Our team rehearses satellite servicing with a robot arm in a neutral-buoyancy water tank. The arm needs a motorised wrist with two coaxial rotating tool drives, built together with the forearm section behind it.

1. Quantity: four a year. This is premium equipment; function comes before cost.
2. Loads: 130 N in any direction at the tool face. 40 N m about the tool axis, from the wrist and from the slow tool drive, for the seconds it takes to tighten or free a bolt. 3 N m from the fast tool drive.
3. Speed: at least 50°/s on each wrist axis. Tool drives at least 12 and 90 rpm, turning endlessly.
4. Motion: point the tool straight ahead and up to 120° away from the forearm line, on every side. Turn it ±160° about its own axis. From straight ahead it must be able to start turning about any axis at once. The tool face lies within 125 mm of the point it turns about.
5. Size: at most 550 mm long when straight. All wrist motion stays inside a 280 mm cylinder. At most 16 kg.
6. Arm side: elbow socket of 108.1 mm bore, six M4 screws on a 99 mm circle. Our forearm tube, 131.1 mm bore, slides over the forearm section and must seal on the wrist.
7. Tool side, three flush faces:
   - outer: six M4 threads and a 2.5 mm pin on 47.5 mm
   - ring: six M3 threads and a 2.5 mm pin on 29.5 mm
   - centre: 6 mm slot, two M2.5 threads 11.6 mm apart
8. Supply: 48 V, 6 A, data, video and a two-channel stop through one 19-contact plug; air at 0.3 bar above the water.
9. No cable outside the moving joints.
10. On stop or power loss the wrist holds its pose within 0.5°. It knows its pose at switch-on.
11. A lit camera view of the tool, and force and torque measured in all six directions.
12. The hand comes off without pulling wiring out of the arm.

# The design

**What the joints must hold**

The worst case is a bolt being tightened while something pushes sideways on the tool. I put the tool face 110.5 mm from the wrist centre, so 130 N gives 130 × 0.1105 = 14.4 N m, always square to the tool axis. With the 40 N m about that axis, the resultant is √(40² + 14.4²) = 42.5 N m. Roll or pitch can see all of it. Yaw is square to the tool axis and sees only 14.4 N m.

**Four axes through one point**

A roll-pitch-roll wrist is the simplest, but with the tool straight ahead its two rolls coincide and one direction of turning is lost. The brief forbids that.

Two forks in series restore the direction but separate the axes. The second yaw axis would stand about 67.5 mm (half the large ear) plus 77.3 mm (depth of the yoke) beyond the first. The tool face is then 255 mm from the first axis, against 125 allowed, and 130 N alone gives 33 N m.

I set the pitch axis at 45° to the roll axis instead, and let roll, pitch, yaw and hand roll all meet at one point. Straight ahead means 45° of yaw, where roll, pitch and yaw still span all three directions. With ±76° of yaw the tool reaches 76 + 45 = 121° from the forearm line. One bad pose remains, at zero yaw with pitch at ±90°, and the controller steers round it.

Housing, band, pitch ring and the back of the yoke share one 45° cone with its apex 171.5 mm behind the centre. One side of that cone runs parallel to the forearm, 171.5 × sin 45° = 121 mm from its axis. The skew joint can therefore turn without growing wider.

**Roll, pitch and yaw: one drive, three times**

The drive is a 0.45 N m frameless motor behind a size 25 strain-wave gear of 160:1. At about 65% efficiency it gives 0.45 × 160 × 0.65 = 47 N m, with 120 N m peak. The need is 42.5 N m plus up to 3 N m of seal drag. The links' own weight in water comes on top; for the seconds of a bolt, the peak torque covers it. A size 20 gear averages 34 N m and would put roll and pitch on short time. Yaw could use it, but a third identical module saves a design and a set of spares. The motor's 75 W at 0.45 N m is 167 rad/s, or 60°/s at the joint.

Roll and pitch each run in a matched pair of thin angular-contact bearings, 101.6 × 114.3 mm, around the gear. The gear carries no bending, and the centre stays free for a cable tube. Yaw has a 70 mm crossed-roller bearing in the large ear and a 35 mm bearing in the small one.

A spring-applied 0.6 N m brake sits on each motor shaft: 0.6 × 160 = 96 N m at the joint.

**A hand with three drives in line**

Two 73 mm drive modules side by side need 146 mm, more than the 133 mm ball. So hand roll, slow drive and fast drive stand one behind another on the tool axis. The slow drive's tube passes through the hand-roll motor, and the fast drive's tool shaft passes through that tube.

Hand roll and slow drive use size 20 gears, 34 N m average and 64 peak. They bear 40 N m for seconds only. A size 25 set weighs 240 g against 130 g and is 3 mm longer, twice over, at the far end of the arm.

- The tube is 420 stainless, quenched and tempered to 600 MPa yield. At 64 N m its 12.9 mm hexagon, bored 7 mm, sees about 170 MPa of shear.
- The tool shaft is 420 hardened to 900 MPa. At its 6 N m peak the 4.9 mm hexagon, with an M2 thread in its end, sees about 280 MPa.
- Four 3 mm dowels on a 28 mm circle drive the nose: 40 / (4 × 0.014) = 714 N each, or 60 MPa on 4 mm of sleeve.
- Two dowels at 27 mm radius drive the tool flange: 741 N each, or 82 MPa on 3 mm. They stand in radial slots, so a spigot alone centres the flange.

The 66 mm disc brake does not fit the 53 mm skirt behind the hand-roll motor. A solenoid pin drops between the six arms of a thin steel star instead. A 130 N wave spring clamps the star so that it slips at 0.3 to 0.8 N m, which spares the pin at speed and still holds 0.3 × 160 = 48 N m.

**Keeping water out**

Air at 0.3 bar over the water fills every room through the cable ways. Each turning joint has a double-acting lip seal, held both ways because pressure may come from either side. Most fixed joints use 1.5 mm cord in glands 1.15 mm deep, a squeeze of 23%. Screws whose holes lead inside carry their own seals.

**Wires through the middle**

Drive electronics outside the wrist would send 23 motor and sensor cables across the elbow. Seven cards therefore stand in the slotted forearm cage, and one plug serves them. Nineteen cables pass the roll joint in a 13 mm bore and fill about a third of it. The hand's eleven run on under the yoke, up the small ear and through its hollow trunnion. A keyed plug under each ear cover frees the hand and the yaw drive.

Absolute encoders on the four wrist axes count turns without power. The force sensor sits behind the tool flange, with its cable on a slip ring. Camera and lamp share a pod on the dome, the lamp tilted 28.5° toward the tool.

**Made four at a time**

Four a year pays for no moulds or patterns. Rings, cans, hubs and shafts are turned; cage, housing, yoke, ball and dome are milled. Most skins and the motor cans are 6061. The yoke, whose large ear is bored to a 6.5 mm wall, and the carriers and hub plates of roll and pitch are 7075. Shafts, yaw hub and hand hub are stainless. Motors, gears, bearings, seals, disc brakes, encoders and sensors are bought. Peelable shims take up the bearings' width tolerance, so nothing is machined at assembly. The exception is the dowel holes of hand hub and nose sleeve, reamed together; those two stay a pair.

**Order of assembly**

Motors come first, then the roll and pitch joints complete on the bench. Each joint goes in whole, its screws reached through holes in the hub plate. The roll joint goes on the forearm first, then housing, band, pitch joint and yoke. The hand is stacked in its dome, closed by the ball and lowered between the ears. The gap in its trunnion ring faces away from the nose and drops over the yaw's stop pin. Yaw hub, trunnion and yaw drive enter from outside. The cards slide in last, and a leak test ends the job.

**Check against the brief**

1. Four a year, premium: suited to machining; not costed.
2. 130 N and 40 N m: met by calculation for the seconds of bolt work. Hand roll and slow drive cannot hold 40 N m continuously. The fast drive's 3 N m equals its rating, with no margin for the drag of its seal; that drag has to be worked out and the drive tested.
3. Speeds: 60°/s, 14 and 100 rpm by calculation; to be tested under load.
4. Motion: met, with 121° off the forearm, ±180° about the tool axis and 110.5 mm to the face. Long tools need tighter limits near the forearm.
5. Size: met, 500 mm over the index pins and about 250 mm swept. Mass is estimated at 14.5 kg; to be weighed.
6. Arm side: spigot, threads and the groove for the tube's seal fit; its 2 mm O-ring is not in the model yet and must be added. But the tube is missed as the wires now run. The elbow wires, the air line and the leak probe's pair pass outside the cage's 130 mm rear rim, where the tube leaves them no room. They need a way through the cage, past the cards' own cables; its size and the wires' places in it have to be worked out.
7. Tool side: met; all three faces lie 110.5 mm from the centre, with the threads, pins and slot at the brief's sizes.
8. Supply: the voltage and plug suit. The motors could draw more than 6 A together, so the controller caps their sum. The cards' circuits and the air tightness are to be tested.
9. No outside cables: met.
10. Holding: the brakes bear the loads by calculation, and the absolute encoders give the pose at switch-on. The hand roll has about 0.3° of play when braked. If the pin lands on an arm first, the joint turns up to 60 / 160 = 0.375° before it holds, and the gear's wind-up comes on top. That wind-up at 40 N m must be calculated before release; if the total passes 0.5°, the star needs more arms. The 0.5° is then to be tested. The slow drive has no brake and lets go of its bolt.
11. Camera and force sensing: fitted, but both miss part of the brief. The camera looks parallel to the tool axis, 76 mm beside it, and the nose hides about the first 30 mm of that axis from it. The lamp's centre line meets the side of the nose 17 mm behind its front, so the nose also shades part of the tool. The lamp must move out beside the camera, 76 mm from the axis, to light what the camera sees. That widens the pod, whose room beside the yoke has to be worked out; the view is then to be tested. The sensor measures what the tool flange carries; loads on the ring and centre outputs bypass it.
12. Removable hand: met.

Roll, pitch and hand roll have no hard stops. Hand roll needs none, as its only cable crosses on a slip ring. At roll and pitch the controller alone keeps the harness from winding up; how much overrun it bears is still to be determined.

The yaw has stops, as the nose would meet the yoke at 104° and crush fingers. The brief takes 120 − 45 = 75° of yaw. The controller ends it at ±76°, and an 8 mm pin in the small ear, standing in a gap of the trunnion ring, at ±78°. There the nose's rear edge is 12.5 mm outside the yoke's upper rim and 24.7 mm above it, so √(12.5² + 24.7²) = 27.7 mm away; ISO 13854 asks 25 mm for a finger. A tool wider than the nose leaves less.

The yaw drive's peak puts 120 / 0.0305 = 3930 N on the pin, 3.5 mm from its root, and bends it at about 275 MPa; a 6 mm pin would see 650. The six screws that hold the ring on the ball take 120 / (6 × 0.0135) = 1480 N each. Clamped at about 4 kN, each holds only 0.15 × 4000 = 600 N by friction. At the peak the ring therefore gives by the screws' 0.2 mm of play, 0.2 / 13.5 rad or 0.8°, and they bear the load in shear, at about 295 MPa. The nose is then still 26.6 mm from the rim. The pin's hole is drilled through the bore of the large ear. At full speed the rotor's momentum adds to these loads; they have to be worked out with it before release, and a run into the stop is then to be tested.

The model that follows does not yet have the way through the cage, the tube's O-ring or the lamp's new place. Besides the calculations named above, three points hold up its release:

1. Lead the wires and the air line through the cage, so that the tube goes on, and add its O-ring.
2. Move the lamp.
3. Ask the buyer whether the view may start 30 mm ahead of the tool face, and whether it is enough to sense loads on the outer face and take the tool drives' torque from their motor current.

design.py (build123d, millimetres) builds the pieces and their assembly, and ends with product, the parts list, where each made piece names the folder of its shop programs. Its other words: bodies: what moves as one, the first standing still; joins: how the copies of a body hold; joints: a tree, each at 0 in the pose drawn; holds_by: the pair that keeps a setting, or hand, or load; stops: copies that meet at the end of a range; couples: gears, screws, belts and cables; cables: drawn only; order: each copy with the way it comes from, and how far; show: about six seconds of the product at work; stands: false if it is held, hung or bolted down; mounted: what a wall, door or bench holds; part_of: the larger machine; carries: the load of its use; yearly: how many are made in a year; spec: the ratings, loads, sizes and flows of such a product; drives: what moves each axis; tools: tool points with their payload; unit: two parts of one bought reducer or screw; tolerances: datums, sizes and fits that matter, by piece. Part 1 of 4:

FILE: design.py
"""Forearm cage and four-axis skew wrist of the Ranger dexterous arm, with its two concentric tool drives."""
import functools
import math
from collections import namedtuple

from build123d import *


# ---------------------------------------------------------------- pose
# Every link has its origin at the wrist centre, where all axes meet.
AXIS_HEIGHT = 126
CAGE_LEAN, SKEW_ANGLE = 38, 45
ROLL, PITCH, YAW, HAND_ROLL, SLOW_TURN, FAST_TURN = 2, 29, 64, -2, 0, 45

# ---------------------------------------------------------------- fits and standards
SLIP, BIG_SLIP, CLOSE, BOND, TIGHT, K5 = 0.04, 0.1, 0.02, 0.04, 0.05, 0.01  # on the diameter: pilot, large pilot, pilot that centres a gear (turned to suit its bore), bonded seat, press fit, bearing journal
LEAD, MOUTH = 0.4, 0.3  # chamfers: lead-in, mouth of an open hole
NIP, END_FLOAT, SHIM_T = 0.03, 0.1, 0.3  # along the axis: a clamp meets its bearing ring before it seats; a motor shaft keeps some play; a shim between rings of full width
PITCHES = {1.6: 0.35, 2: 0.4, 2.5: 0.45, 3: 0.5, 4: 0.7, 5: 0.8}  # ISO 261
CLEARANCE = {1.6: 1.8, 2: 2.4, 2.5: 2.9, 3: 3.4, 4: 4.5, 5: 5.5}  # ISO 273
CAP_HEAD = {1.6: (3, 1.5), 2: (3.8, 1.5), 3: (5.5, 2.5), 4: (7, 3), 5: (8.5, 4)}  # ISO 4762: head, key
SINK_KEY, SINK_HEAD = {2: 1.3, 2.5: 1.5, 3: 2}, 2.24  # ISO 10642
CORD, GLAND_DEPTH, GLAND_WIDTH = 1.5, 1.15, 2.1  # static O-rings, ISO 3601
WINDOW_CORD, WINDOW_GLAND = 2, 1.55  # under the windows, where glass and bezel add their tolerances to the gland's
DRILL_POINT = 118

Race = namedtuple("Race", "bore outside width")
MAIN_RACE, YAW_RACE, HAND_RACE = Race(101.6, 114.3, 6.35), Race(70, 81, 5), Race(35, 47, 7)
MOTOR_RACE, TUBE_RACE, FAST_RACE = Race(20, 27, 4), Race(15, 21, 4), Race(4, 8, 3)
SHAFT_REAR_RACE, SHAFT_FRONT_RACE, TAIL_RACE, CUP_RACE = Race(6, 13, 5), Race(9, 17, 5), Race(9, 17, 5), Race(35, 44, 5)
YAW_SEAL, TRUNNION_SEAL, NOSE_SEAL = Race(70, 77, 3.5), Race(35, 42, 3.5), Race(56, 62, 2.4)
RING_SEAL, CENTRE_SEAL = Race(37, 41, 2.5), Race(18, 22, 3)
CENTRE_SEAL_Z, CENTRE_LIP, CENTRE_LIP_T = 105, 20.6, 0.8
FACE_SEAL, FACE_GROOVE, FACE_GROOVE_BORE, SEAL_GRIP = Race(111, 118.6, 2.8), 1.8, 110.2, 0.2

# ---------------------------------------------------------------- motor modules: z = 0 between motor and gear
Gear = namedtuple("Gear", "outside ring cup length circle bolts boss boss_t bore boss_circle screw")
BIG_GEAR = Gear(85, 7, 63.2, 17, 75, 12, 40, 3, 24, 32, 4)  # short strain-wave set, size 25
SMALL_GEAR = Gear(70, 6, 51, 14, 62, 6, 32, 2.5, 20, 26, 3)  # size 20, screwed through every second hole of its ring
FAST_GEAR = Gear(50, 4.5, 36.4, 11, 44, 6, 23, 2, 11, 17, 3)  # size 14
WAVE_RATIO, FAST_RATIO, BOSS_BOLTS, FAST_BOSS_BOLTS, SPLINE_HOLES, SPLINE_START, WAVE_BACK = 160, 50, 12, 9, 12, 15, 0.5
Motor = namedtuple("Motor", "outside shoulder turns_out turns_in bore rotor_bore back front turns plate lip")
BIG_MOTOR = Motor(64, 61, 58, 40, 38, 22, -14, -6, 2.5, 2, 67)
SMALL_MOTOR = Motor(52, 49, 46.4, 33.2, 31.5, 22, -14, -6, 2.5, 2, 55)
FAST_MOTOR = Motor(38, 35.6, 33, 22, 20, 5, -10.8, -4.8, 2, 1.5, 39.6)
AIR_GAP, BOSS_D, FRONT_RACE_Z, REAR_RACE_Z, CAN_FLOOR, CAN_BACK, SMALL_BACK = 0.4, 30.4, -5, -19, -18, -21, -20
BIG_CAN_D, BIG_FLANGE_T, SMALL_CAN_D, SKIRT_BORE, SKIRT_STEP, SKIRT_END, SKIRT_PILOT = 68.4, 4, 73, 53, -29, -36.5, 2.5
SHAFT_BORE, SHAFT_FLAT, LEAD_OUT_D, LEAD_OUT_Z, FEEDBACK_Z, HALL_WAY = 17, 0.6, 3, -16, -21.7, 20.3
ENCODER_T, ENCODER_D, ENCODER_CIRCLE, ABSOLUTE_FRONT, ABSOLUTE_BACK, ABSOLUTE_CIRCLE = 2, 43.6, 38, -30.6, -33, 34
BRAKE_DISC, BRAKE_HUB, BRAKE_BACK, BRAKE_CIRCLE = -24, -27.5, -30, 52
STAR_D, STAR_HUB, STAR_ARMS, STAR_BLEND, STAR_T, STAR_PLAY = 41.6, 26, 6, 2, 0.5, 0.2
STAR_ARM = [(25, 3.8), (37.6, 1.8), (STAR_D, 2.2)]  # diameter, width: the tip flares, so that it cannot push the pin back
STAR_CLIP, CLIP_GROOVE, CLIP_GAP, CLIP_LAND = Race(19.3, 22.3, 0.5), 0.6, 1.5, 0.6
STAR_SPRING, STAR_SPRING_T, STAR_SPRING_FREE, STAR_SPRING_WAVES = Race(20.3, 23.5, 0.7), 0.45, 1.3, 4
LATCH_D, LATCH_L, LATCH_SEAT, LATCH_Z = 8, 18, 23, -22.9
LATCH_PIN, LATCH_STROKE, PLUNGER_D, PLUNGER_FRONT, PLUNGER_BACK = 1.5, 2, 4, 5, 13
TUBE_D, TUBE_SEAT, TUBE_BORE, TUBE_END = 16.2, 15, 13, -33.4
FAST_CAN_D, FAST_RIM, FAST_PILOT, FAST_FLANGE_BACK, FAST_BODY_BACK, FAST_FLOOR, FAST_BACK, FAST_BOSS_D = 42, 0.5, 2, -3.2, -9, -14.1, -15.8, 12
FAST_FRONT_RACE_Z, FAST_REAR_RACE_Z, FAST_SHAFT_END, FAST_LEAD_Z, FAST_HALL_WAY = -3.8, -14.9, -18, -12.5, 13.5
ENCODER_BACK, SMALL_ENCODER_BACK = CAN_BACK - ENCODER_T, SMALL_BACK - ENCODER_T
FRONT_CLIP_Z = SMALL_ENCODER_BACK - STAR_CLIP.width
STAR_BACK = FRONT_CLIP_Z - STAR_T
REAR_CLIP_Z = STAR_BACK - STAR_SPRING.width - STAR_CLIP.width

# ---------------------------------------------------------------- output side of roll and pitch: z = 0 at the flexspline's face
CARRIER_BACK, RACE_BACK, RING_BACK, CLAMP_FRONT, CARRIER_PILOT_D, CARRIER_PILOT = -18, -15.3, -17.3, -0.4, 88, 3
RACE_FRONT = RACE_BACK + 2 * MAIN_RACE.width + SHIM_T
RACE_SHOULDER, RACE_LIP, RING_D, CLAMP_BORE = 105.4, 110.6, 119, 84
CARRIER_CIRCLE, CARRIER_BOLTS, HUB_D, HUB_T, HUB_CIRCLE, HUB_BOLTS = 93.4, 8, 128, 7.5, 120.4, 8
ACCESS_D, HUB_RIM, HUB_RIM_BORE, HUB_RIM_GAP = 7, 3.2, 118, 9

# ---------------------------------------------------------------- forearm: z along the roll axis
CAGE_D, CAGE_FRONT, CAGE_BACK, CAGE_CHAMFER, SPIGOT_D, SPIGOT_END = 130, -180, -368, 9.5, 108, -386
SPIGOT_BORE, SPIGOT_FLOOR, MOUNT_CIRCLE, CAGE_CIRCLE = 90, -361, 99, 98
SLOTS, SLOT_PITCH, SLOT_FRONT, SLOT_L, SLOT_HALF, LEDGE_L, LEDGE_HALF = 8, 19.7, -202.3, 12.6, 50.4, 3.9, 43.2
RIB_TOP, RIB_BOTTOM, NOTCH_Y, NOTCH_W, NOTCH_FLOOR = 56.3, -41.5, 23.5, 13, 44
POCKET_W, POCKET_FRONT, POCKET_BACK, POCKET_R, POCKET_FLOOR, PANEL_T, PANEL_SCREW_X = 45, -195.5, -361.5, 7, 52.5, 1.5, 17.3
WIRE_HOLE_D, WIRE_HOLE_X, CLIP_HOLE_X = 9, 9, -36.5
SPACER_D, SPACER_BORE, SPACER_PILOT = 105, 80, 1.5
GOLD_D, GOLD_BACK, GOLD_GROOVE_D, GOLD_GROOVE = 131, -170.5, 128, (-167.8, -164.8)  # ISO 3601-2 gland for a 2 mm cord
ROLL_FACE, COLLAR_D, COLLAR_BACK = -144, 131, -154
CARD_L, CARD_W, CARD_T, CARD_R, CARD_X, GUIDE_L, GUIDE_W, GUIDE_T = 66, 99.8, 1.6, 2, -6, 62, 5, 0.4
DRIVER_SOCKETS = {"bus in": -34, "motor": -18, "feedback": -1.6, "absolute": 12.6, "brake": 21.3, "bus out": 34}  # y on the card's edge
CONTROLLER_SOCKETS = {"bus in": -34, "camera": -19.5, "lamp": -10.5, "force": -1.5, "leak": 7.5, "inlet": 28}
PEG_D, PEG_X, BUS_PEG, INLET_PEG = 3, -28.1, 2.35, 5.35

# ---------------------------------------------------------------- skew housing, band and yoke: z along the pitch axis
NECK_D, NECK_BACK, NECK_LEAD = 135, -150.5, 0.8
APEX = 171.5  # housing, band, ring and yoke lie on one 45 degree cone whose apex is this far behind the centre
BAND_BACK, BAND_FRONT, BULGE_BACK, BULGE_R, NECK_BLEND, SHROUD_GAP, SHROUD_BLEND = -104, -84.3, -143.5, 28, 8, 1.4, 3
PITCH_FACE, BAND_PILOT_D, BAND_PILOT, BAND_RING = -84, 126, 1.5, 112
CAVITY = [(86, -110), (76, -127), (70, -132), (42, -140.5)]  # diameter, floor
CHANNEL_W, CHANNEL_FLOOR, CHANNEL_L, NECK_CHANNEL_L, TUNNEL_H, TUNNEL_Z, TUNNEL_END, TUNNEL_L = 20, -126.5, 32, 50, 16, -132, -30, 40
NECK_BOLTS, NECK_SEAT = [(49, 18), (49, -18), (9, 50), (9, -50), (-40, 17), (-40, -17)], -127.5
YOKE_BACK, YOKE_RIM, YOKE_TOP, YOKE_SLOPE, YOKE_RECESS, SEAM_D, SEAM_W = -77.3, -74.6, -44, 40, -72.5, 184, 1.1
BIG_EAR_D, BIG_EAR_IN, BIG_EAR_OUT, BIG_EAR_BEVEL = 135, 52, 95, 20
SMALL_EAR_D, SMALL_EAR_IN, SMALL_EAR_OUT, SMALL_EAR_BEVEL = 80, -70, -101, 4
EAR_TAPER, EAR_EDGE, EAR_BLEND, TROUGH_R = 13, 2, 5, 69.5
SCOOP_TILT, SCOOP = 21, [(54, 50), (54, 70), (66.6, 81), (66.6, 125)]  # diameter, distance from the centre
INNER_BOLT_R, INNER_BOLT_ANGLES, INNER_SEAT, OUTER_BOLT_R, OUTER_BOLT_ANGLES, OUTER_SEAT = 69.5, (26, 44), -64, 85, (31,), -73  # clear of the ear
COVER_D, COVER_FLAT_D, COVER_TOP, COVER_THREAD, COVER_PITCH, SPANNER_SPAN = 130.6, 98.6, 104.5, 120, 1, 13  # to clear the yaw brake
COVER_T, COVER_BORE, COVER_LEAD, COVER_LAND, COVER_RELIEF, COVER_SPIGOT, COVER_BOSS_D, COVER_BOSS_T = 2.5, 122, 0.8, 4.2, 6, 10.5, 24, 5
COVER_GLAND, COVER_GLAND_D, YAW_RING, YAW_BOLTS, YOKE_DOWEL_D, YOKE_DOWEL_L = 91.8, 119.5, 61.4, 12, 4, 10
YAW_FACE, YAW_RACE_Y, YAW_PILOT, YAW_CIRCLE, MOUNT_D, MOUNT_T, YAW_MOUNT_CIRCLE = 54.5, 57, 44, 55, 104, 5.5, 95
TRUNNION_RACE_Y, TRUNNION_END, TRUNNION_BORE, TRUNNION_PILOT, TRUNNION_CIRCLE = -75, -85.5, 18, 21, 27
YAW_STOP, STOP_PIN_D, STOP_PIN_L, STOP_PIN_R, STOP_PIN_DEPTH = 78, 8, 14, 30.5, 7.5  # the pin's hole is drilled through the big ear's bore
SMALL_ROOM_D, SMALL_COVER_D, SMALL_COVER_T, SMALL_COVER_CIRCLE = 60, 76, 2.5, 69
SMALL_WAY_D, SMALL_WAY_MOUTH, SMALL_WAY_KNEE, HAND_SOCKET_DEPTH, YAW_PLUG_R, YAW_PLUG_ANGLE = 12, (0, -94, -21), (0, -83, -58.5), 10.5, 46, 30
Connector = namedtuple("Connector", "socket plug flat socket_l plug_l")
HAND_PLUG, YAW_PLUG = Connector(11.9, 10, 4.1, 12, 8), Connector(7.6, 7.6, 3.2, 12, 10)

# ---------------------------------------------------------------- hand: z along the hand roll axis, y along the yaw axis
BALL_D, BALL_Y, SEAM_Z, BALL_FLAT, GOLD_RING_D, GOLD_RING_T = 133, -6, 35.5, 56.5, 70, 7
BALL_BORE, BALL_FLOOR, BALL_STEPS, BALL_RING = 96, -28, [(75, -46.2), (51, -52), (43.5, -57.2), (40.4, -58.7), (22, -62.1)], 101
BALL_CHANNELS, BALL_CHANNEL_W = [(-32.5, -52), (-24, -57.2), (-15.5, -60.6)], 22  # the fast drive's cable way: y of the end, floor
TIE_X, TIE_Y, TIE_SEAT, DOME_PILOT, BALL_LEAD = 41.5, 16, -33, 6, 0.6
SEAM_R = math.sqrt((BALL_D / 2) ** 2 - SEAM_Z ** 2)
DOME_ROWS = [(26, 60.6, -7.6), (SEAM_Z, SEAM_R, BALL_Y), (43, 51.2, -4.3), (50, 44.2, -2.6), (55, 37.4, -1.3), (59.5, 29.5, 0)]  # z, radius, y
DOME_NECK_D, POD_TOP, POD_W, POD_END, LID_R, POD_EDGE, POD_BLEND = 56, 71, 39, -95.5, 100, 1.5, 3
POD_BACK, POD_KNEE, POD_BEND, POD_SLOPE, POD_UNDER = 45.5, -70, -59.5, 28.5, 32
CAMERA_Y, CAMERA_WINDOW, CAMERA_L, LAMP_DOWN, LAMP_WINDOW, LAMP_L = -76, 18, 12.5, 13, 22, 6
WINDOW_DEPTH, GLASS_T, BEZEL_T, BEZEL_STEP, POD_WAY_Z, POD_WAY_D, LID_SCREW_X, LID_SCREW_Z = 5.9, 2, 2, 1, 52, 7, 12, 60
HAND_FACE, SLOW_FACE, RACE_RING_T, HAND_RACE_Z, HAND_SHOULDER, HAND_LIP, NECK_WAY, NECK_WAY_X, NECK_WAY_D = 51, 8.5, 3, 53, 39, 43.6, 25.7, 1.6, 2
NOSE_D, NOSE_BACK, NOSE_FRONT, TOOL_FACE, FLANGE_D, FLANGE_CIRCLE, RIM_PIN_CIRCLE = 68, 67.3, 107.6, 110.5, 61.6, 47.5, 65
RIM_NOTCH_ANGLES, RIM_NOTCH_D, RIM_NOTCH_L = (74, 330), 2, 1.5
FLANGE_SCREW_ANGLES, FLANGE_PIN_ANGLE, RING_CIRCLE, RING_PIN_ANGLE, PIN_PROUD = (0, 60, 108, 185, 240, 300), 256, 29.5, -29, 3.5
DRIVE_SLOT_W, DRIVE_SLOT_DEPTH, DRIVE_HOLE_SPAN = 6, 2.5, 11.6
NOSE_FLOOR, SENSOR_BACK, SENSOR_FRONT, SENSOR_SEAT, SENSOR_WAY, NOSE_CIRCLE = 79, 84.5, 103, 91.5, 22, 28
NOSE_SEAL_Z, NOSE_LIP, SENSOR_SPIGOT, FLANGE_DOWEL_R, FLANGE_DOWEL_ANGLES, FLANGE_DOWEL_D, FLANGE_DOWEL_L = 68.1, 59.4, 1.5, 27, (129, 315), 3, 6
DOWEL_SLOT_W, DOWEL_SLOT_L, DOWEL_SLOT_DEPTH = 3.05, 3.6, 3.3
TUBE_HEX, TUBE_HEX_Z, TUBE_LEAD, TUBE_SHOULDER, TUBE_WAY, RING_HUB_Z = 13, 79.8, 1.2, 16.4, 7, 85.5
TUBE_FLANGE_D, TUBE_FLANGE_T, CUP_SEAT_LIP = 32, 3, 30.4
TUBE_LAND, TUBE_LIP = 16.8, 19.2  # faces that bear on a tube bearing's inner ring only, and on its outer ring only
NUT_SEAT, NUT_D, NUT_L, NUT_THREAD, NUT_PITCH, NUT_RELIEF_D, NUT_RELIEF, NUT_SLOT_W, NUT_SLOT_DEPTH = 93, 15.2, 4.5, 10, 0.75, 8.8, 1.3, 2.5, 1.2
SHAFT_HEX, SHAFT_HEX_L, SHAFT_LEAD, SHAFT_BODY_D, SHAFT_FLANGE_T, CENTRE_HOLE = 5, 6.5, 0.6, 8, 3, 2.6
HEX_PLAY, HEX_RELIEF = 0.1, 0.3  # across the flats; between the end of the tool shaft's flats and the centre output

# ---------------------------------------------------------------- frames
ARM = Pos(0, 0, AXIS_HEIGHT) * Rot(90, 0, 0) * Rot(0, 0, CAGE_LEAN)
SKEW = ARM * Rot(0, 0, ROLL)
BAND = SKEW * Rot(0, -SKEW_ANGLE, 0)
YOKE = BAND * Rot(0, 0, PITCH)
HAND = YOKE * Rot(0, YAW, 0)
NOSE, SLOW, FAST = (HAND * Rot(0, 0, turn) for turn in (HAND_ROLL, SLOW_TURN, FAST_TURN))
NECK = Rot(0, SKEW_ANGLE, 0)  # the roll axis, seen from the pitch axis
ALONG_Y, FLIP = Rot(-90, 0, 0), Rot(180, 0, 0)
CARRIERS = [ARM * Pos(0, 0, ROLL_FACE), BAND * Pos(0, 0, PITCH_FACE)]
HUBS = [SKEW * Pos(0, 0, ROLL_FACE), YOKE * Pos(0, 0, PITCH_FACE)]
BIG_DRIVES = [f * Pos(0, 0, -BIG_GEAR.length) for f in (*CARRIERS, YOKE * Pos(0, YAW_FACE, 0) * Rot(90, 0, 210))]
BIG_OUTPUTS = [f * Pos(0, 0, -BIG_GEAR.length) for f in (*HUBS, HAND * Pos(0, YAW_FACE, 0) * Rot(90, 0, 0))]
SMALL_DRIVES = [HAND * Pos(0, 0, z - SMALL_GEAR.length) * Rot(0, 0, turn) for z, turn in ((HAND_FACE, 45), (SLOW_FACE, 135))]
SMALL_OUTPUTS = [NOSE * Pos(0, 0, HAND_FACE - SMALL_GEAR.length), SLOW * Pos(0, 0, SLOW_FACE - SMALL_GEAR.length)]
DRIVES = BIG_DRIVES + SMALL_DRIVES
FAST_FACE = SLOW_FACE - SMALL_GEAR.length + SKIRT_END - FAST_RIM + FAST_GEAR.length
FAST_DRIVE, FAST_OUTPUT = (frame * Pos(0, 0, FAST_FACE - FAST_GEAR.length) for frame in (HAND * Rot(0, 0, 90), FAST))
CAMERA_AT = Pos(0, CAMERA_Y, POD_TOP)
LAMP_AT = Pos(0, POD_BEND, POD_TOP) * Rot(-POD_SLOPE, 0, 0) * Pos(0, LAMP_DOWN, 0)
SLOT_Z = [SLOT_FRONT - k * SLOT_PITCH for k in range(SLOTS)]
RIB_Z = [z - (SLOT_L + SLOT_PITCH) / 2 for z in SLOT_Z]
RIBS_BACK = SLOT_Z[-1] - SLOT_L - LEDGE_L
CARDS = [ARM * Pos(CARD_X, 0, z - SLOT_L + GUIDE_T) for z in SLOT_Z[1:]]

# ---------------------------------------------------------------- holes: places on the face, the way in, and the sizes from there
Holes = namedtuple("Holes", "places way d depth tap tap_depth sink spot spot_depth ream above", defaults=(0, 0, 0, 0, 0, False, 0))
UP, DOWN, PLUS_X, PLUS_Y, MINUS_Y = (0, 0, 1), (0, 0, -1), (1, 0, 0), (0, 1, 0), (0, -1, 0)


def polar(r, angle, z):
    return r * math.cos(math.radians(angle)), r * math.sin(math.radians(angle)), z


def circle(d, count, z, start=0):
    return [polar(d / 2, start + 360 * k / count, z) for k in range(count)]


def point(frame, *xyz):
    return tuple((frame * Pos(*xyz)).position)


def heading(frame, *xyz):
    return tuple(((frame * Pos(*xyz)).position - frame.position).normalized())


def tapped(m, places, way, depth, through=False):
    """A tapped hole; a blind one is drilled two pitches deeper than its thread."""
    p = PITCHES[m]
    depth += 2 * p * through
    return Holes(places, way, round(m - p, 2), depth + 2 * p, tap=m, tap_depth=depth)


def clear(m, places, way, depth, sunk=False, **more):
    return Holes(places, way, CLEARANCE[m], depth + 0.3, sink=round(SINK_HEAD * m, 2) * sunk, **more)


def reamed(d, places, way, depth):
    return Holes(places, way, d, depth, ream=True)


def plain(d, places, way, depth):
    return Holes(places, way, 0, 0, spot=d, spot_depth=depth)


def chamfered(holes):
    return holes._replace(sink=(holes.tap or holes.spot) + 2 * MOUTH)


def framed(frame, holes):
    return holes._replace(places=[point(frame, *p) for p in holes.places], way=heading(frame, *holes.way))


def passage(d, start, end):
    way = Vector(end) - Vector(start)
    return Holes([start], tuple(way.normalized()), d, way.length)


def quadrants(r, angles, z):
    return [polar(r, half + side * a, z) for half in (0, 180) for side in (1, -1) for a in angles]


GOLD_FRONT = ROLL_FACE + CARRIER_BACK
CARRIER_FRONT = RACE_FRONT + 1
RING_SEAT = BIG_GEAR.ring - BIG_GEAR.length
YAW_RING_Y = YAW_FACE - RING_SEAT
YAW_MOUNT_Y = YAW_FACE + BIG_GEAR.length + BIG_FLANGE_T
BALL_TOP, BALL_BOTTOM = BALL_Y + BALL_FLAT, BALL_Y - BALL_FLAT
TRUNNION_START = BALL_BOTTOM - 2.4
TRUNNION_GLAND = TRUNNION_START - 1 - GLAND_WIDTH
BEZEL_BACK = WINDOW_GLAND + GLASS_T - WINDOW_DEPTH
HUB_FRONT, FRONT_SEAT, TOOL_SHAFT_D = NOSE_FLOOR + 1, SENSOR_FRONT - SHAFT_FRONT_RACE.width, SHAFT_REAR_RACE.bore - BOND / 2
DOME_BACK = SEAM_Z - DOME_PILOT
HAND_RACE_FRONT, SHAFT_REAR_Z, TAIL_RACE_Z = HAND_RACE_Z + 2 * HAND_RACE.width, SLOW_FACE - SMALL_GEAR.boss_t, FAST_FACE + SHAFT_FLANGE_T + 1
CUP_RACE_Z, TUBE_RACE_Z = HAND_FACE - SMALL_GEAR.length + SKIRT_STEP, HUB_FRONT - SHIM_T - 2 * TUBE_RACE.width
TUBE_FLANGE_FRONT, TUBE_HEX_END, RING_SEAL_Z = SLOW_FACE + TUBE_FLANGE_T, NUT_SEAT - 0.3, SENSOR_FRONT + SENSOR_SPIGOT
RACE_RING_Z = HAND_FACE - SMALL_GEAR.length + SMALL_GEAR.ring
TIES = [(x, BALL_Y + y) for x in (TIE_X, -TIE_X) for y in (TIE_Y, -TIE_Y)]
PANEL_SCREWS = [(x, POCKET_FLOOR, z) for x in (PANEL_SCREW_X, -PANEL_SCREW_X) for z in RIB_Z]
# Stepped bores as (diameter, floor), from the mouth inward
BIG_EAR_BORES = [(COVER_BORE, BIG_EAR_OUT - COVER_LAND - 0.3), (COVER_THREAD, BIG_EAR_OUT - COVER_SPIGOT - 1), (COVER_THREAD - COVER_PITCH, YAW_MOUNT_Y), (BIG_GEAR.outside, YAW_RING_Y),
                 (YAW_RACE.outside, YAW_RACE_Y), (YAW_SEAL.outside, BIG_EAR_IN + 1), (YAW_SEAL.bore + 1, BIG_EAR_IN - 1)]
SMALL_EAR_BORES = [(SMALL_ROOM_D + 2 * GLAND_WIDTH, SMALL_EAR_OUT + GLAND_DEPTH), (SMALL_ROOM_D, TRUNNION_RACE_Y - HAND_RACE.width), (HAND_RACE.outside - K5, TRUNNION_RACE_Y),
                   (TRUNNION_SEAL.outside, SMALL_EAR_IN - 1), (TRUNNION_SEAL.bore + 1, SMALL_EAR_IN + 1)]
DOME_BORES = [(SMALL_CAN_D, RACE_RING_Z + RACE_RING_T), (57, HAND_RACE_Z), (HAND_RACE.outside, HAND_RACE_FRONT + SHIM_T), (HAND_LIP, POD_TOP + 1)]
DOME_CHANNELS, DOME_CHANNEL_W = [(-44, 51), (-30, 55.5)], 9  # cable ways: y of the end, roof

CAGE_HOLES = [tapped(4, circle(CAGE_CIRCLE, 8, CAGE_FRONT, 22.5), DOWN, 9),
              tapped(4, circle(MOUNT_CIRCLE, 6, SPIGOT_END), UP, 9),  # for the elbow
              tapped(1.6, PANEL_SCREWS, MINUS_Y, 4.5),
              tapped(2.5, [(CLIP_HOLE_X, 57, z) for z in RIB_Z[::2]], MINUS_Y, 9.5)._replace(spot=6, spot_depth=5.5)]
CAGE_WAYS = [*(passage(WIRE_HOLE_D, (x, 62, POCKET_BACK + 6.5), (x, 40, POCKET_BACK - 8.5)) for x in (WIRE_HOLE_X, -WIRE_HOLE_X)),
             passage(WIRE_HOLE_D, (0, 62, POCKET_FRONT - 5), (0, 38, POCKET_FRONT + 4))]
SPACER_HOLES = [clear(4, circle(CAGE_CIRCLE, 8, GOLD_BACK, 22.5), DOWN, GOLD_BACK - CAGE_FRONT)]
GOLD_HOLES = [clear(4, circle(CAGE_CIRCLE, 8, GOLD_FRONT, 22.5), DOWN, GOLD_FRONT - GOLD_BACK, spot=7.5, spot_depth=4.5),
              tapped(3, circle(CARRIER_CIRCLE, CARRIER_BOLTS, GOLD_FRONT), DOWN, GOLD_FRONT - GOLD_BACK, through=True)]
CARRIER_HOLES = [clear(3, circle(CARRIER_CIRCLE, CARRIER_BOLTS, RACE_FRONT), DOWN, RACE_FRONT - CARRIER_BACK),
                 tapped(3, circle(BIG_GEAR.circle, BIG_GEAR.bolts, CARRIER_FRONT, SPLINE_START), DOWN, CARRIER_FRONT - RING_SEAT, through=True),
                 tapped(2, circle(CARRIER_CIRCLE, 2, RACE_FRONT, 180 / CARRIER_BOLTS), DOWN, 5)]
CLAMP_HOLES = [clear(3, circle(CARRIER_CIRCLE, CARRIER_BOLTS, CLAMP_FRONT), DOWN, CLAMP_FRONT - RACE_FRONT, sunk=True),
               clear(2, circle(CARRIER_CIRCLE, 2, CLAMP_FRONT, 180 / CARRIER_BOLTS), DOWN, CLAMP_FRONT - RACE_FRONT, sunk=True)]
HUB_THREADS = tapped(3, circle(HUB_CIRCLE, HUB_BOLTS, 0), DOWN, 5.5)
HUB_HOLES = [clear(3, circle(HUB_CIRCLE, HUB_BOLTS, HUB_T), DOWN, HUB_T, sunk=True),
             tapped(4, circle(BIG_GEAR.boss_circle, BOSS_BOLTS, HUB_T), DOWN, HUB_T, through=True)]
# The carrier's screws go in through these holes, so that a joint is built on the bench and comes out whole
ROLL_ACCESS, PITCH_ACCESS = (Holes(circle(CARRIER_CIRCLE, CARRIER_BOLTS, HUB_T, -angle), DOWN, ACCESS_D, HUB_T + 0.3) for angle in (ROLL, PITCH))
ROLL_HUB_HOLES = [*HUB_HOLES, ROLL_ACCESS, tapped(5, [(x, y, HUB_T) for x, y in NECK_BOLTS], DOWN, HUB_T, through=True)]
PITCH_HUB_HOLES = [*HUB_HOLES, PITCH_ACCESS, plain(HUB_RIM_GAP, circle(HUB_CIRCLE, HUB_BOLTS, HUB_T + HUB_RIM), DOWN, HUB_RIM)]
COUPLING_HOLES = [HUB_THREADS]
PITCH_RING_HOLES = [HUB_THREADS, tapped(4, quadrants(INNER_BOLT_R, INNER_BOLT_ANGLES, YOKE_BACK - PITCH_FACE), DOWN, 8.5),
                    tapped(4, quadrants(OUTER_BOLT_R, OUTER_BOLT_ANGLES, YOKE_BACK - PITCH_FACE), DOWN, YOKE_BACK - PITCH_FACE, through=True),
                    reamed(YOKE_DOWEL_D, circle(2 * INNER_BOLT_R, 2, YOKE_BACK - PITCH_FACE), DOWN, YOKE_DOWEL_L / 2)]
BAND_HOLES = [clear(3, circle(CARRIER_CIRCLE, CARRIER_BOLTS, PITCH_FACE + CARRIER_BACK), DOWN, PITCH_FACE + CARRIER_BACK - BAND_BACK + BAND_PILOT)]
HOUSING_HOLES = [tapped(3, circle(CARRIER_CIRCLE, CARRIER_BOLTS, BAND_BACK - BAND_PILOT), DOWN, 10),
                 framed(NECK, clear(5, [(x, y, NECK_SEAT + 30) for x, y in NECK_BOLTS], DOWN, 30 + NECK_SEAT - ROLL_FACE - HUB_T, spot=9.5, spot_depth=30))]
YOKE_HOLES = [clear(4, quadrants(INNER_BOLT_R, INNER_BOLT_ANGLES, YOKE_BACK), UP, INNER_SEAT - YOKE_BACK),
              clear(4, quadrants(OUTER_BOLT_R, OUTER_BOLT_ANGLES, YOKE_BACK), UP, OUTER_SEAT - YOKE_BACK),
              Holes(quadrants(INNER_BOLT_R, INNER_BOLT_ANGLES, YOKE_TOP), DOWN, 0, 0, spot=7.5, spot_depth=YOKE_TOP - INNER_SEAT, above=4),
              Holes(quadrants(OUTER_BOLT_R, OUTER_BOLT_ANGLES, OUTER_SEAT + 13), DOWN, 0, 0, spot=7.5, spot_depth=13),
              framed(ALONG_Y, tapped(4, circle(YAW_MOUNT_CIRCLE, 6, YAW_MOUNT_Y), DOWN, 8)),
              framed(ALONG_Y, tapped(2.5, circle(SMALL_COVER_CIRCLE, 6, SMALL_EAR_OUT), UP, 6.5)),
              framed(ALONG_Y, reamed(STOP_PIN_D, [(0, STOP_PIN_R, SMALL_EAR_IN)], DOWN, STOP_PIN_DEPTH)),
              reamed(YOKE_DOWEL_D + BIG_SLIP, circle(2 * INNER_BOLT_R, 2, YOKE_BACK), UP, YOKE_DOWEL_L / 2 + 0.5)]  # the dowels only clock the yoke, and have as much play as the rim that centres it
YOKE_WAYS = [passage(8, (0, 49, -80), (0, 86, -46)), passage(SMALL_WAY_D, (0, -36, -82), (0, -84, -58)), passage(SMALL_WAY_D, SMALL_WAY_MOUTH, SMALL_WAY_KNEE)]
YAW_HUB_HOLES = [clear(3, circle(YAW_CIRCLE, YAW_BOLTS, YAW_FACE, 180 / YAW_BOLTS), DOWN, YAW_FACE - BALL_TOP, sunk=True),
                 tapped(4, circle(BIG_GEAR.boss_circle, BOSS_BOLTS, YAW_FACE), DOWN, 8, through=True)]
YAW_MOUNT_HOLES = [clear(4, circle(YAW_MOUNT_CIRCLE, 6, YAW_MOUNT_Y + MOUNT_T), DOWN, MOUNT_T),
                   clear(3, circle(BIG_GEAR.circle, BIG_GEAR.bolts, YAW_MOUNT_Y + MOUNT_T, SPLINE_START), DOWN, MOUNT_T)]
COVER_HOLES = [chamfered(plain(3, circle(SPANNER_SPAN, 2, COVER_TOP, -12), DOWN, 3.2))]
SMALL_COVER_HOLES = [clear(2.5, circle(SMALL_COVER_CIRCLE, 6, SMALL_EAR_OUT - SMALL_COVER_T), UP, SMALL_COVER_T, sunk=True)]
TRUNNION_HOLES = [clear(3, circle(TRUNNION_CIRCLE, 6, TRUNNION_END), UP, TRUNNION_START - TRUNNION_END)]
GOLD_RING_HOLES = [clear(3, circle(TRUNNION_CIRCLE, 6, BALL_BOTTOM), DOWN, GOLD_RING_T)]
BALL_HOLES = [framed(ALONG_Y, tapped(3, circle(YAW_CIRCLE, YAW_BOLTS, BALL_TOP, 180 / YAW_BOLTS), DOWN, 6.8)),
              framed(ALONG_Y, tapped(3, circle(TRUNNION_CIRCLE, 6, BALL_BOTTOM), UP, 11, through=True)),
              clear(4, [(x, y, -54) for x, y in TIES], UP, BALL_FLOOR + 54, spot=7.5, spot_depth=TIE_SEAT + 54)]
DOME_HOLES = [tapped(4, [(x, y, DOME_BACK) for x, y in TIES], UP, 9),
              tapped(3, circle(SMALL_GEAR.circle, SMALL_GEAR.bolts, RACE_RING_Z + RACE_RING_T), UP, 6),
              Holes([(x, -NECK_WAY, POD_TOP) for x in (NECK_WAY_X, -NECK_WAY_X)], DOWN, NECK_WAY_D, 16),
              tapped(2.5, [(x, POD_END, LID_SCREW_Z) for x in (LID_SCREW_X, -LID_SCREW_X)], PLUS_Y, 5.5),
              Holes([(0, POD_END, POD_WAY_Z)], PLUS_Y, POD_WAY_D, 50, spot=POD_WAY_D + 3.5, spot_depth=GLAND_DEPTH)]
LID_HOLES = [clear(2.5, [(x, 1.3 - LID_R, LID_SCREW_Z) for x in (LID_SCREW_X, -LID_SCREW_X)], PLUS_Y, LID_R + POD_END, sunk=True, above=1.5)]
BIG_CAN_HOLES = [clear(3, circle(BIG_GEAR.circle, BIG_GEAR.bolts, 0, SPLINE_START), DOWN, BIG_FLANGE_T),
                 tapped(2, circle(ENCODER_CIRCLE, 2, CAN_BACK, 90), UP, CAN_FLOOR - CAN_BACK, through=True),
                 tapped(3, circle(BRAKE_CIRCLE, 3, CAN_BACK), UP, CAN_FLOOR - CAN_BACK, through=True),
                 Holes([(-HALL_WAY, 0, CAN_BACK)], UP, LEAD_OUT_D, CAN_FLOOR - CAN_BACK + 0.3)]
BIG_CAN_WAYS = [Holes([(-BIG_CAN_D / 2 - 1, 0, LEAD_OUT_Z)], PLUS_X, LEAD_OUT_D, 6)]
SMALL_CAN_HOLES = [clear(3, circle(SMALL_GEAR.circle, SMALL_GEAR.bolts, SKIRT_END, SPLINE_START), UP, -SKIRT_END, spot=6, spot_depth=CAN_BACK - SKIRT_END),
                   tapped(3, circle(SMALL_GEAR.circle, SMALL_GEAR.bolts, SKIRT_END, 45), UP, 9),
                   tapped(2, circle(ENCODER_CIRCLE, 2, SMALL_BACK, 90), UP, CAN_FLOOR - SMALL_BACK, through=True),
                   Holes([(-HALL_WAY, 0, SMALL_BACK)], UP, LEAD_OUT_D, CAN_FLOOR - SMALL_BACK + 0.3),
                   Holes([(0, -SMALL_CAN_D / 2, LATCH_Z)], PLUS_Y, LATCH_PIN + 0.1, (SMALL_CAN_D - CUP_RACE.outside) / 2 + 0.3, spot=LATCH_D, spot_depth=SMALL_CAN_D / 2 - LATCH_SEAT)]
SMALL_CAN_WAYS = [Holes([(-SMALL_CAN_D / 2 - 1, 0, z)], PLUS_X, LEAD_OUT_D, depth) for z, depth in ((LEAD_OUT_Z, 14), (FEEDBACK_Z, 16))]
RACE_RING_HOLES = [clear(3, circle(SMALL_GEAR.circle, SMALL_GEAR.bolts, RACE_RING_Z + RACE_RING_T), DOWN, RACE_RING_T)]
FAST_CAN_HOLES = [clear(3, circle(SMALL_GEAR.circle, SMALL_GEAR.bolts, FAST_FLANGE_BACK, 30), UP, FAST_RIM - FAST_FLANGE_BACK, sunk=True),
                  tapped(3, circle(FAST_GEAR.circle, FAST_GEAR.bolts, 0, SPLINE_START), DOWN, 6.3),
                  Holes([(-FAST_HALL_WAY, 0, FAST_BACK)], UP, LEAD_OUT_D, FAST_FLOOR - FAST_BACK + 0.3)]
FAST_CAN_WAYS = [Holes([(-FAST_CAN_D / 2 - 1, 0, FAST_LEAD_Z)], PLUS_X, LEAD_OUT_D, 5)]
HAND_HUB_HOLES = [tapped(3, circle(SMALL_GEAR.boss_circle, BOSS_BOLTS, HAND_FACE), UP, 4.5), tapped(3, circle(NOSE_CIRCLE, 8, HUB_FRONT), DOWN, 6.5),
                  reamed(3, circle(NOSE_CIRCLE, 4, HUB_FRONT, 22.5), DOWN, 4)]  # dowels carry the hand roll's torque into the nose
NOSE_HOLES = [clear(3, circle(NOSE_CIRCLE, 8, SENSOR_BACK), DOWN, SENSOR_BACK - NOSE_FLOOR, sunk=True),
              tapped(3, circle(FLANGE_CIRCLE, 6, SENSOR_BACK, 30), DOWN, SENSOR_BACK - NOSE_FLOOR, through=True),
              Holes(circle(RIM_PIN_CIRCLE, 6, NOSE_FRONT, 28), DOWN, 1.5, 4), Holes([(SENSOR_WAY, 0, SENSOR_BACK)], DOWN, 2.5, SENSOR_BACK - NOSE_FLOOR + 0.3),
              reamed(3, circle(NOSE_CIRCLE, 4, SENSOR_BACK, 22.5), DOWN, SENSOR_BACK - NOSE_FLOOR)]
RIM_NOTCHES = plain(RIM_NOTCH_D, [polar(NOSE_D / 2, a, NOSE_BACK) for a in RIM_NOTCH_ANGLES], UP, RIM_NOTCH_L)
FLANGE_HOLES = [clear(3, [polar(FLANGE_CIRCLE / 2, a, TOOL_FACE) for a in FLANGE_SCREW_ANGLES], DOWN, TOOL_FACE - SENSOR_FRONT, spot=6.5, spot_depth=3.2),
                chamfered(tapped(4, circle(FLANGE_CIRCLE, 6, TOOL_FACE, 30), DOWN, 4.3)),
                reamed(2.5, [polar(FLANGE_CIRCLE / 2, FLANGE_PIN_ANGLE, TOOL_FACE)], DOWN, 4.5)]
SENSOR_DOWEL_HOLES = plain(FLANGE_DOWEL_D, [polar(FLANGE_DOWEL_R, a, SENSOR_FRONT) for a in FLANGE_DOWEL_ANGLES], DOWN, FLANGE_DOWEL_L / 2)
RING_OUTPUT_HOLES = [chamfered(tapped(3, circle(RING_CIRCLE, 6, TOOL_FACE), DOWN, 4.3)), reamed(2.5, [polar(RING_CIRCLE / 2, RING_PIN_ANGLE, TOOL_FACE)], DOWN, 4.5)]
CENTRE_OUTPUT_HOLES = [chamfered(tapped(2.5, circle(DRIVE_HOLE_SPAN, 2, TOOL_FACE, 90), DOWN, 4.3)),
                       clear(2, [(0, 0, TOOL_FACE - DRIVE_SLOT_DEPTH)], DOWN, 3.5, spot=4.2, spot_depth=2.2)]  # the screw's head lies under the slot's floor
TOOL_TUBE_HOLES = [tapped(3, circle(SMALL_GEAR.boss_circle, BOSS_BOLTS, SLOW_FACE), UP, TUBE_FLANGE_FRONT - SLOW_FACE, through=True)]
TOOL_SHAFT_HOLES = [chamfered(tapped(2, [(0, 0, FRONT_SEAT + SHAFT_HEX_L)], DOWN, 5.4)),
                    tapped(3, circle(FAST_GEAR.boss_circle, FAST_BOSS_BOLTS, FAST_FACE), UP, SHAFT_FLANGE_T, through=True)]


# ---------------------------------------------------------------- sketches and features that many pieces use
def outline(*corners):
    """A half section in the XZ plane from (diameter, z) or (diameter, z, chamfer)."""
    spots, points = [Vector(c[0] / 2, 0, c[1]) for c in corners], []
    for k, (corner, spot) in enumerate(zip(corners, spots)):
        beside = (spots[k - 1], spots[(k + 1) % len(spots)])
        points += [spot + (other - spot).normalized() * corner[2] for other in beside] if len(corner) > 2 else [spot]
    return Face(Wire.make_polygon(points))


def annulus(bore, outside, z0, z1, *edge):
    return outline((bore, z0, *edge), (outside, z0, *edge), (outside, z1, *edge), (bore, z1, *edge))


def turn(section, frame=Location(), mode=Mode.ADD):
    revolve(frame * section, Axis(frame), mode=mode)


def bore(section, frame=Location()):
    turn(section, frame, Mode.SUBTRACT)


def drill(table):
    """Cuts each row of holes, with its counterbore or countersink, its thread at the major diameter and the drill's point."""
    for h in table:
        steps = [(h.spot, h.spot_depth)] * bool(h.spot) + [(h.tap, h.tap_depth)] * bool(h.tap) + [(h.d, h.depth)] * bool(h.d)
        steps += [(h.d - 0.2, h.depth + 0.6)] * h.ream
        corners, z = [(0, -h.above)], -h.above
        for d, depth in steps:
            corners += [(d, z), (d, depth)]
            z = depth
        if h.sink:
            corners[1:2] = [(h.sink + 2 * h.above, -h.above), (steps[0][0], (h.sink - steps[0][0]) / 2)]
        tip = steps[-1][0] / 2 / math.tan(math.radians(DRILL_POINT / 2)) if h.d else 0
        cutter = Solid.revolve(outline(*corners, (0, z + tip)), 360, Axis.Z)
        add([Plane(p, z_dir=h.way).location * cutter for p in h.places], mode=Mode.SUBTRACT)


def block(x0, x1, y0, y1, z0, z1, mode=Mode.SUBTRACT):
    add(Solid.make_box(x1 - x0, y1 - y0, z1 - z0, Plane((x0, y0, z0))), mode=mode)


def hexagon(flats, z):
    return Face(Wire.make_polygon(circle(flats / math.cos(math.radians(30)), 6, z)))


def on_cone(z):
    """The diameter of the common cone at z along the pitch axis."""
    return 2 * (APEX + z)


def seam_between(a, b, part):
    """The edges of a part along which two of its bodies meet."""
    skins = [body.shell() for body in (a, b)]
    return [e for e in part.edges() if all(skin.distance_to(e @ 0.5) < 0.001 for skin in skins)]


# ---------------------------------------------------------------- forearm
def slot_section(z):
    """A card slot across the cage, as (y, z): the card and its guides lie in the wide part, on the ledges."""
    half = [(SLOT_HALF, z), (SLOT_HALF, z - SLOT_L), (LEDGE_HALF, z - SLOT_L), (LEDGE_HALF, z - SLOT_L - LEDGE_L)]
    return half + [(-y, z) for y, z in reversed(half)]


def cage_section():
    return outline((0, SLOT_FRONT - 1), (BIG_GEAR.outside, SLOT_FRONT - 1), (BIG_GEAR.outside, CAGE_FRONT, LEAD), (CAGE_D, CAGE_FRONT, CAGE_CHAMFER), (CAGE_D, CAGE_BACK, LEAD),
                   (SPIGOT_D, CAGE_BACK), (SPIGOT_D, SPIGOT_END, 1), (SPIGOT_BORE, SPIGOT_END, LEAD), (SPIGOT_BORE, SPIGOT_FLOOR), (0, SPIGOT_FLOOR))


def make_cage():
    with BuildPart() as cage:
        turn(cage_section())
        block(RIB_TOP, CAGE_D, -CAGE_D, CAGE_D, RIBS_BACK, SLOT_FRONT)
        block(-CAGE_D, RIB_BOTTOM, -CAGE_D, CAGE_D, RIBS_BACK, SLOT_FRONT)
        with BuildSketch(Plane.YZ):
            for z in SLOT_Z:
                Polygon(*reversed(slot_section(z)), align=None)
        extrude(amount=CAGE_D, both=True, mode=Mode.SUBTRACT)
        for y in (NOTCH_Y, -NOTCH_Y):  # the tab between the notches stays in the first rib's plane
            block(NOTCH_FLOOR, CAGE_D, y - NOTCH_W / 2, y + NOTCH_W / 2, SLOT_Z[1] - 1, SLOT_FRONT - 1)
        for side in (1, -1):
            with BuildSketch(Plane((0, side * POCKET_FLOOR, (POCKET_FRONT + POCKET_BACK) / 2), x_dir=PLUS_X, z_dir=(0, side, 0))):
                RectangleRounded(POCKET_W, POCKET_FRONT - POCKET_BACK, POCKET_R)
            extrude(amount=CAGE_D / 2, mode=Mode.SUBTRACT)
        drill(CAGE_HOLES + CAGE_WAYS)
    return cage.part


def make_cage_plate():
    middle, length = (POCKET_FRONT + POCKET_BACK) / 2, POCKET_FRONT - POCKET_BACK - 0.6
    with BuildPart() as plate:
        with BuildSketch():
            RectangleRounded(POCKET_W - 0.6, length, POCKET_R)
            with Locations([(x, middle - z) for x, _, z in PANEL_SCREWS]):
                Circle(CLEARANCE[1.6] / 2, mode=Mode.SUBTRACT)
            with Locations((WIRE_HOLE_X, length / 2), (-WIRE_HOLE_X, length / 2), (0, -length / 2)):
                Circle(WIRE_HOLE_D / 2 + 1.5, mode=Mode.SUBTRACT)
        extrude(amount=PANEL_T)
    return plate.part


def make_dark_spacer():
    back, front = BIG_GEAR.outside - SLIP, CARRIER_PILOT_D - SLIP
    with BuildPart() as spacer:
        turn(outline((SPACER_BORE, CAGE_FRONT - SPACER_PILOT), (back, CAGE_FRONT - SPACER_PILOT, LEAD), (back, CAGE_FRONT), (SPACER_D, CAGE_FRONT, 0.3),
                     (SPACER_D, GOLD_BACK, 0.3), (front, GOLD_BACK), (front, GOLD_BACK + SPACER_PILOT, LEAD), (SPACER_BORE, GOLD_BACK + SPACER_PILOT)))
        drill(SPACER_HOLES)
    return spacer.part

def make_roll_flange():
    """The gold ring. Its groove takes the O-ring of the forearm tube, which is not fitted."""
    with BuildPart() as flange:
        turn(annulus(CARRIER_PILOT_D, GOLD_D, GOLD_BACK, GOLD_FRONT, 0.6))
        bore(annulus(GOLD_GROOVE_D, GOLD_D + 2, *GOLD_GROOVE))
        bore(annulus(FACE_GROOVE_BORE, FACE_SEAL.outside, GOLD_FRONT - FACE_GROOVE, GOLD_FRONT))
        drill(GOLD_HOLES)
    return flange.part


# ---------------------------------------------------------------- output side of roll and pitch
def make_gear_carrier():
    """One bore centres both the circular spline and the motor's can."""
    journal, way, pilot, back = MAIN_RACE.bore + K5, BIG_GEAR.cup + 2.8, CARRIER_PILOT_D - BIG_SLIP, CARRIER_BACK - CARRIER_PILOT
    with BuildPart() as carrier:
        turn(outline((BIG_GEAR.outside, back, LEAD), (pilot, back, 0.3), (pilot, CARRIER_BACK), (RACE_SHOULDER, CARRIER_BACK, 0.3), (RACE_SHOULDER, RACE_BACK + NIP),
                     (journal, RACE_BACK + NIP), (journal, RACE_FRONT, LEAD), (CLAMP_BORE - SLIP, RACE_FRONT), (CLAMP_BORE - SLIP, CARRIER_FRONT, 0.3),
                     (way, CARRIER_FRONT, LEAD), (way, RING_SEAT), (BIG_GEAR.outside, RING_SEAT)))
        drill(CARRIER_HOLES)
    return carrier.part


def make_race_clamp():
    with BuildPart() as clamp:
        turn(annulus(CLAMP_BORE, RACE_SHOULDER, RACE_FRONT, CLAMP_FRONT, 0.3))
        drill(CLAMP_HOLES)
    return clamp.part


def race_seat():
    """The corners of the main bearings' seat and lip, from front to back."""
    return (MAIN_RACE.outside, 0, LEAD), (MAIN_RACE.outside, RACE_BACK), (RACE_LIP, RACE_BACK), (RACE_LIP, RING_BACK), (RING_D, RING_BACK)


def make_coupling_ring():
    back, front, pilot = COLLAR_BACK - ROLL_FACE, NECK_BACK - ROLL_FACE, HUB_D - BIG_SLIP
    with BuildPart() as ring:
        turn(outline(*race_seat(), (RING_D, back), (COLLAR_D, back, 0.6), (COLLAR_D, front), (pilot, front), (pilot, 0, LEAD)))
        bore(annulus(HUB_D - 2 * GLAND_DEPTH, HUB_D, (front - GLAND_WIDTH) / 2, (front + GLAND_WIDTH) / 2))
        drill(COUPLING_HOLES)
    return ring.part


def make_pitch_ring():
    front, back, boss = YOKE_BACK - PITCH_FACE, BAND_FRONT + 0.4 - PITCH_FACE, 2 * INNER_BOLT_R + 9
    with BuildPart() as ring:
        turn(outline(*race_seat(), (RING_D, -9), (boss, -9, 3), (boss, back), (on_cone(PITCH_FACE + back), back), (on_cone(YOKE_BACK - 0.4), front - 0.4),
                     (on_cone(YOKE_BACK - 0.4), front), (HUB_D, front, LEAD), (HUB_D, 0)))
        drill(PITCH_RING_HOLES)
    return ring.part


def hub_plate(holes, *front):
    spigot = MAIN_RACE.outside - SLIP
    with BuildPart() as hub:
        turn(outline((BIG_GEAR.bore, 0, LEAD), (RACE_LIP, 0), (RACE_LIP, RACE_FRONT - NIP), (spigot, RACE_FRONT - NIP, 0.3), (spigot, 0), (HUB_D - BIG_SLIP, 0, 0.3),
                     *front, (BIG_GEAR.bore, HUB_T, LEAD)))
        drill(holes)
    return hub.part


def make_roll_hub():
    return hub_plate(ROLL_HUB_HOLES, (HUB_D - BIG_SLIP, HUB_T, LEAD))


def make_pitch_hub():
    """Its rim centres the yoke."""
    return hub_plate(PITCH_HUB_HOLES, (HUB_D - BIG_SLIP, HUB_T + HUB_RIM, LEAD), (HUB_RIM_BORE, HUB_T + HUB_RIM), (HUB_RIM_BORE, HUB_T))


def make_cable_tube():
    """Pressed into the hub; its head also centres the flexspline, and its tail has the seat of the absolute encoder's ring."""
    face, head, pilot, seat = BIG_GEAR.length, BIG_GEAR.bore + TIGHT, BIG_GEAR.bore - CLOSE, TUBE_SEAT - BOND
    with BuildPart() as tube:
        turn(outline((TUBE_BORE, TUBE_END, 0.3), (seat, TUBE_END, 0.3), (seat, ABSOLUTE_FRONT), (TUBE_D, ABSOLUTE_FRONT), (TUBE_D, face - BIG_GEAR.boss_t),
                     (pilot, face - BIG_GEAR.boss_t, LEAD), (pilot, face), (head, face + 0.5), (head, face + HUB_T - 0.5, LEAD), (TUBE_BORE, face + HUB_T - 0.5, 3.5)))
    return tube.part


def make_pitch_band():
    floor, back, room = PITCH_FACE + CARRIER_BACK, BAND_BACK - BAND_PILOT, 2 * INNER_BOLT_R + 10.4
    with BuildPart() as band:
        turn(outline((CARRIER_PILOT_D, back, 0.3), (BAND_PILOT_D - BIG_SLIP, back, LEAD), (BAND_PILOT_D - BIG_SLIP, BAND_BACK + 0.4), (on_cone(BAND_BACK + 0.4), BAND_BACK + 0.4),
                     (on_cone(BAND_FRONT - 0.3), BAND_FRONT - 0.3), (on_cone(BAND_FRONT - 0.3), BAND_FRONT), (room, BAND_FRONT, LEAD), (room, PITCH_FACE - 9.7, 3.3),
                     (RING_D + 2, PITCH_FACE - 9.7, LEAD), (RING_D + 2, floor), (CARRIER_PILOT_D, floor, LEAD)))
        bore(annulus(FACE_GROOVE_BORE, FACE_SEAL.outside, floor - FACE_GROOVE, floor))
        drill(BAND_HOLES)
    return band.part


# ---------------------------------------------------------------- skew housing
@functools.cache
def housing_skin():
    """The neck runs into the rounded back of the bulge; in front of the band's seat it goes on as a round elbow, which shrouds the band."""
    r, elbow = NECK_D / 2, BAND_BACK * math.tan(math.radians(SKEW_ANGLE))
    seat, neck_back = Plane.XY.offset(BAND_BACK), Plane(NECK * Pos(0, 0, NECK_BACK))
    with BuildSketch(Plane.YZ) as bulge_section:
        Polygon(*[(side * on_cone(z) / 2, z) for side, z in ((-1, BULGE_BACK), (1, BULGE_BACK), (1, BAND_BACK + 45), (-1, BAND_BACK + 45))], align=None)
        fillet(bulge_section.vertices().group_by(Axis.Y)[0], BULGE_R)
    with BuildPart() as bulge:
        extrude(bulge_section.sketch, amount=3 * r, dir=(-1, 0, 0))
        revolve(bulge_section.sketch.face().split(Plane.XZ), Axis.Z, 180)
    with BuildPart() as neck:
        turn(annulus(0, NECK_D, NECK_BACK - 70, NECK_BACK + 60), NECK * Rot(0, 0, 180))
        split(bisect_by=Plane.XY.offset(BAND_BACK + 45), keep=Keep.BOTTOM)
    with BuildPart() as back:
        add([bulge.part, neck.part])
        split(bisect_by=neck_back.offset(-12))
        fillet([e for e in seam_between(bulge.part, neck.part, back.part) if (e @ 0.5).Z < BAND_BACK + 10], NECK_BLEND)
        split(bisect_by=seat, keep=Keep.BOTTOM)
    with BuildPart() as skin:
        turn(annulus(0, NECK_D, NECK_BACK - 1, BAND_BACK / math.cos(math.radians(SKEW_ANGLE))), NECK)
        with Locations((elbow, 0, BAND_BACK)):
            Sphere(r, arc_size3=SKEW_ANGLE, rotation=(90, 0, 90), align=None)
        turn(annulus(0, NECK_D, elbow, 0), Pos(0, 0, BAND_BACK) * Rot(0, 90, 0))
        split(bisect_by=seat)
        room = outline((0, BAND_BACK), (on_cone(BAND_BACK + SHROUD_GAP), BAND_BACK), (on_cone(SHROUD_GAP), 0), (0, 0))
        bore(room.fillet_2d(SHROUD_BLEND, room.vertices().group_by(Axis.Z)[0].sort_by(Axis.X)[-1:]))
        add(back.part)
        split(bisect_by=neck_back)
    return skin.part


def make_skew_housing():
    floor = BAND_BACK - BAND_PILOT
    with BuildPart() as housing:
        add(housing_skin())
        bore(annulus(0, BAND_PILOT_D, floor, BAND_BACK + 1))
        bore(annulus(BAND_RING, BAND_RING + 2 * GLAND_WIDTH, floor - GLAND_DEPTH, floor))
        for d, z in CAVITY:
            bore(annulus(0, d, z, BAND_BACK))
        with BuildSketch(Plane.XY.offset(BAND_BACK)):
            SlotCenterPoint((-CHANNEL_L / 2, 0), (0, 0), CHANNEL_W)
        extrude(amount=CAVITY[-1][1] - BAND_BACK, mode=Mode.SUBTRACT)
        bore(outline((0, NECK_BACK), (HUB_D + 2 * NECK_LEAD, NECK_BACK), (HUB_D, NECK_BACK + NECK_LEAD), (HUB_D, ROLL_FACE + HUB_T), (0, ROLL_FACE + HUB_T)), NECK)
        with BuildSketch(Plane(NECK * Pos(0, 0, NECK_BACK))):
            SlotCenterPoint((NECK_CHANNEL_L / 2, 0), (NECK_CHANNEL_L, 0), CHANNEL_W)
        extrude(amount=CHANNEL_FLOOR - NECK_BACK, mode=Mode.SUBTRACT)
        with BuildSketch(Plane((TUNNEL_END, 0, TUNNEL_Z), x_dir=PLUS_Y, z_dir=PLUS_X)):
            SlotOverall(CHANNEL_W + 1, TUNNEL_H)
        extrude(amount=-TUNNEL_L, mode=Mode.SUBTRACT)
        drill(HOUSING_HOLES)
    return housing.part
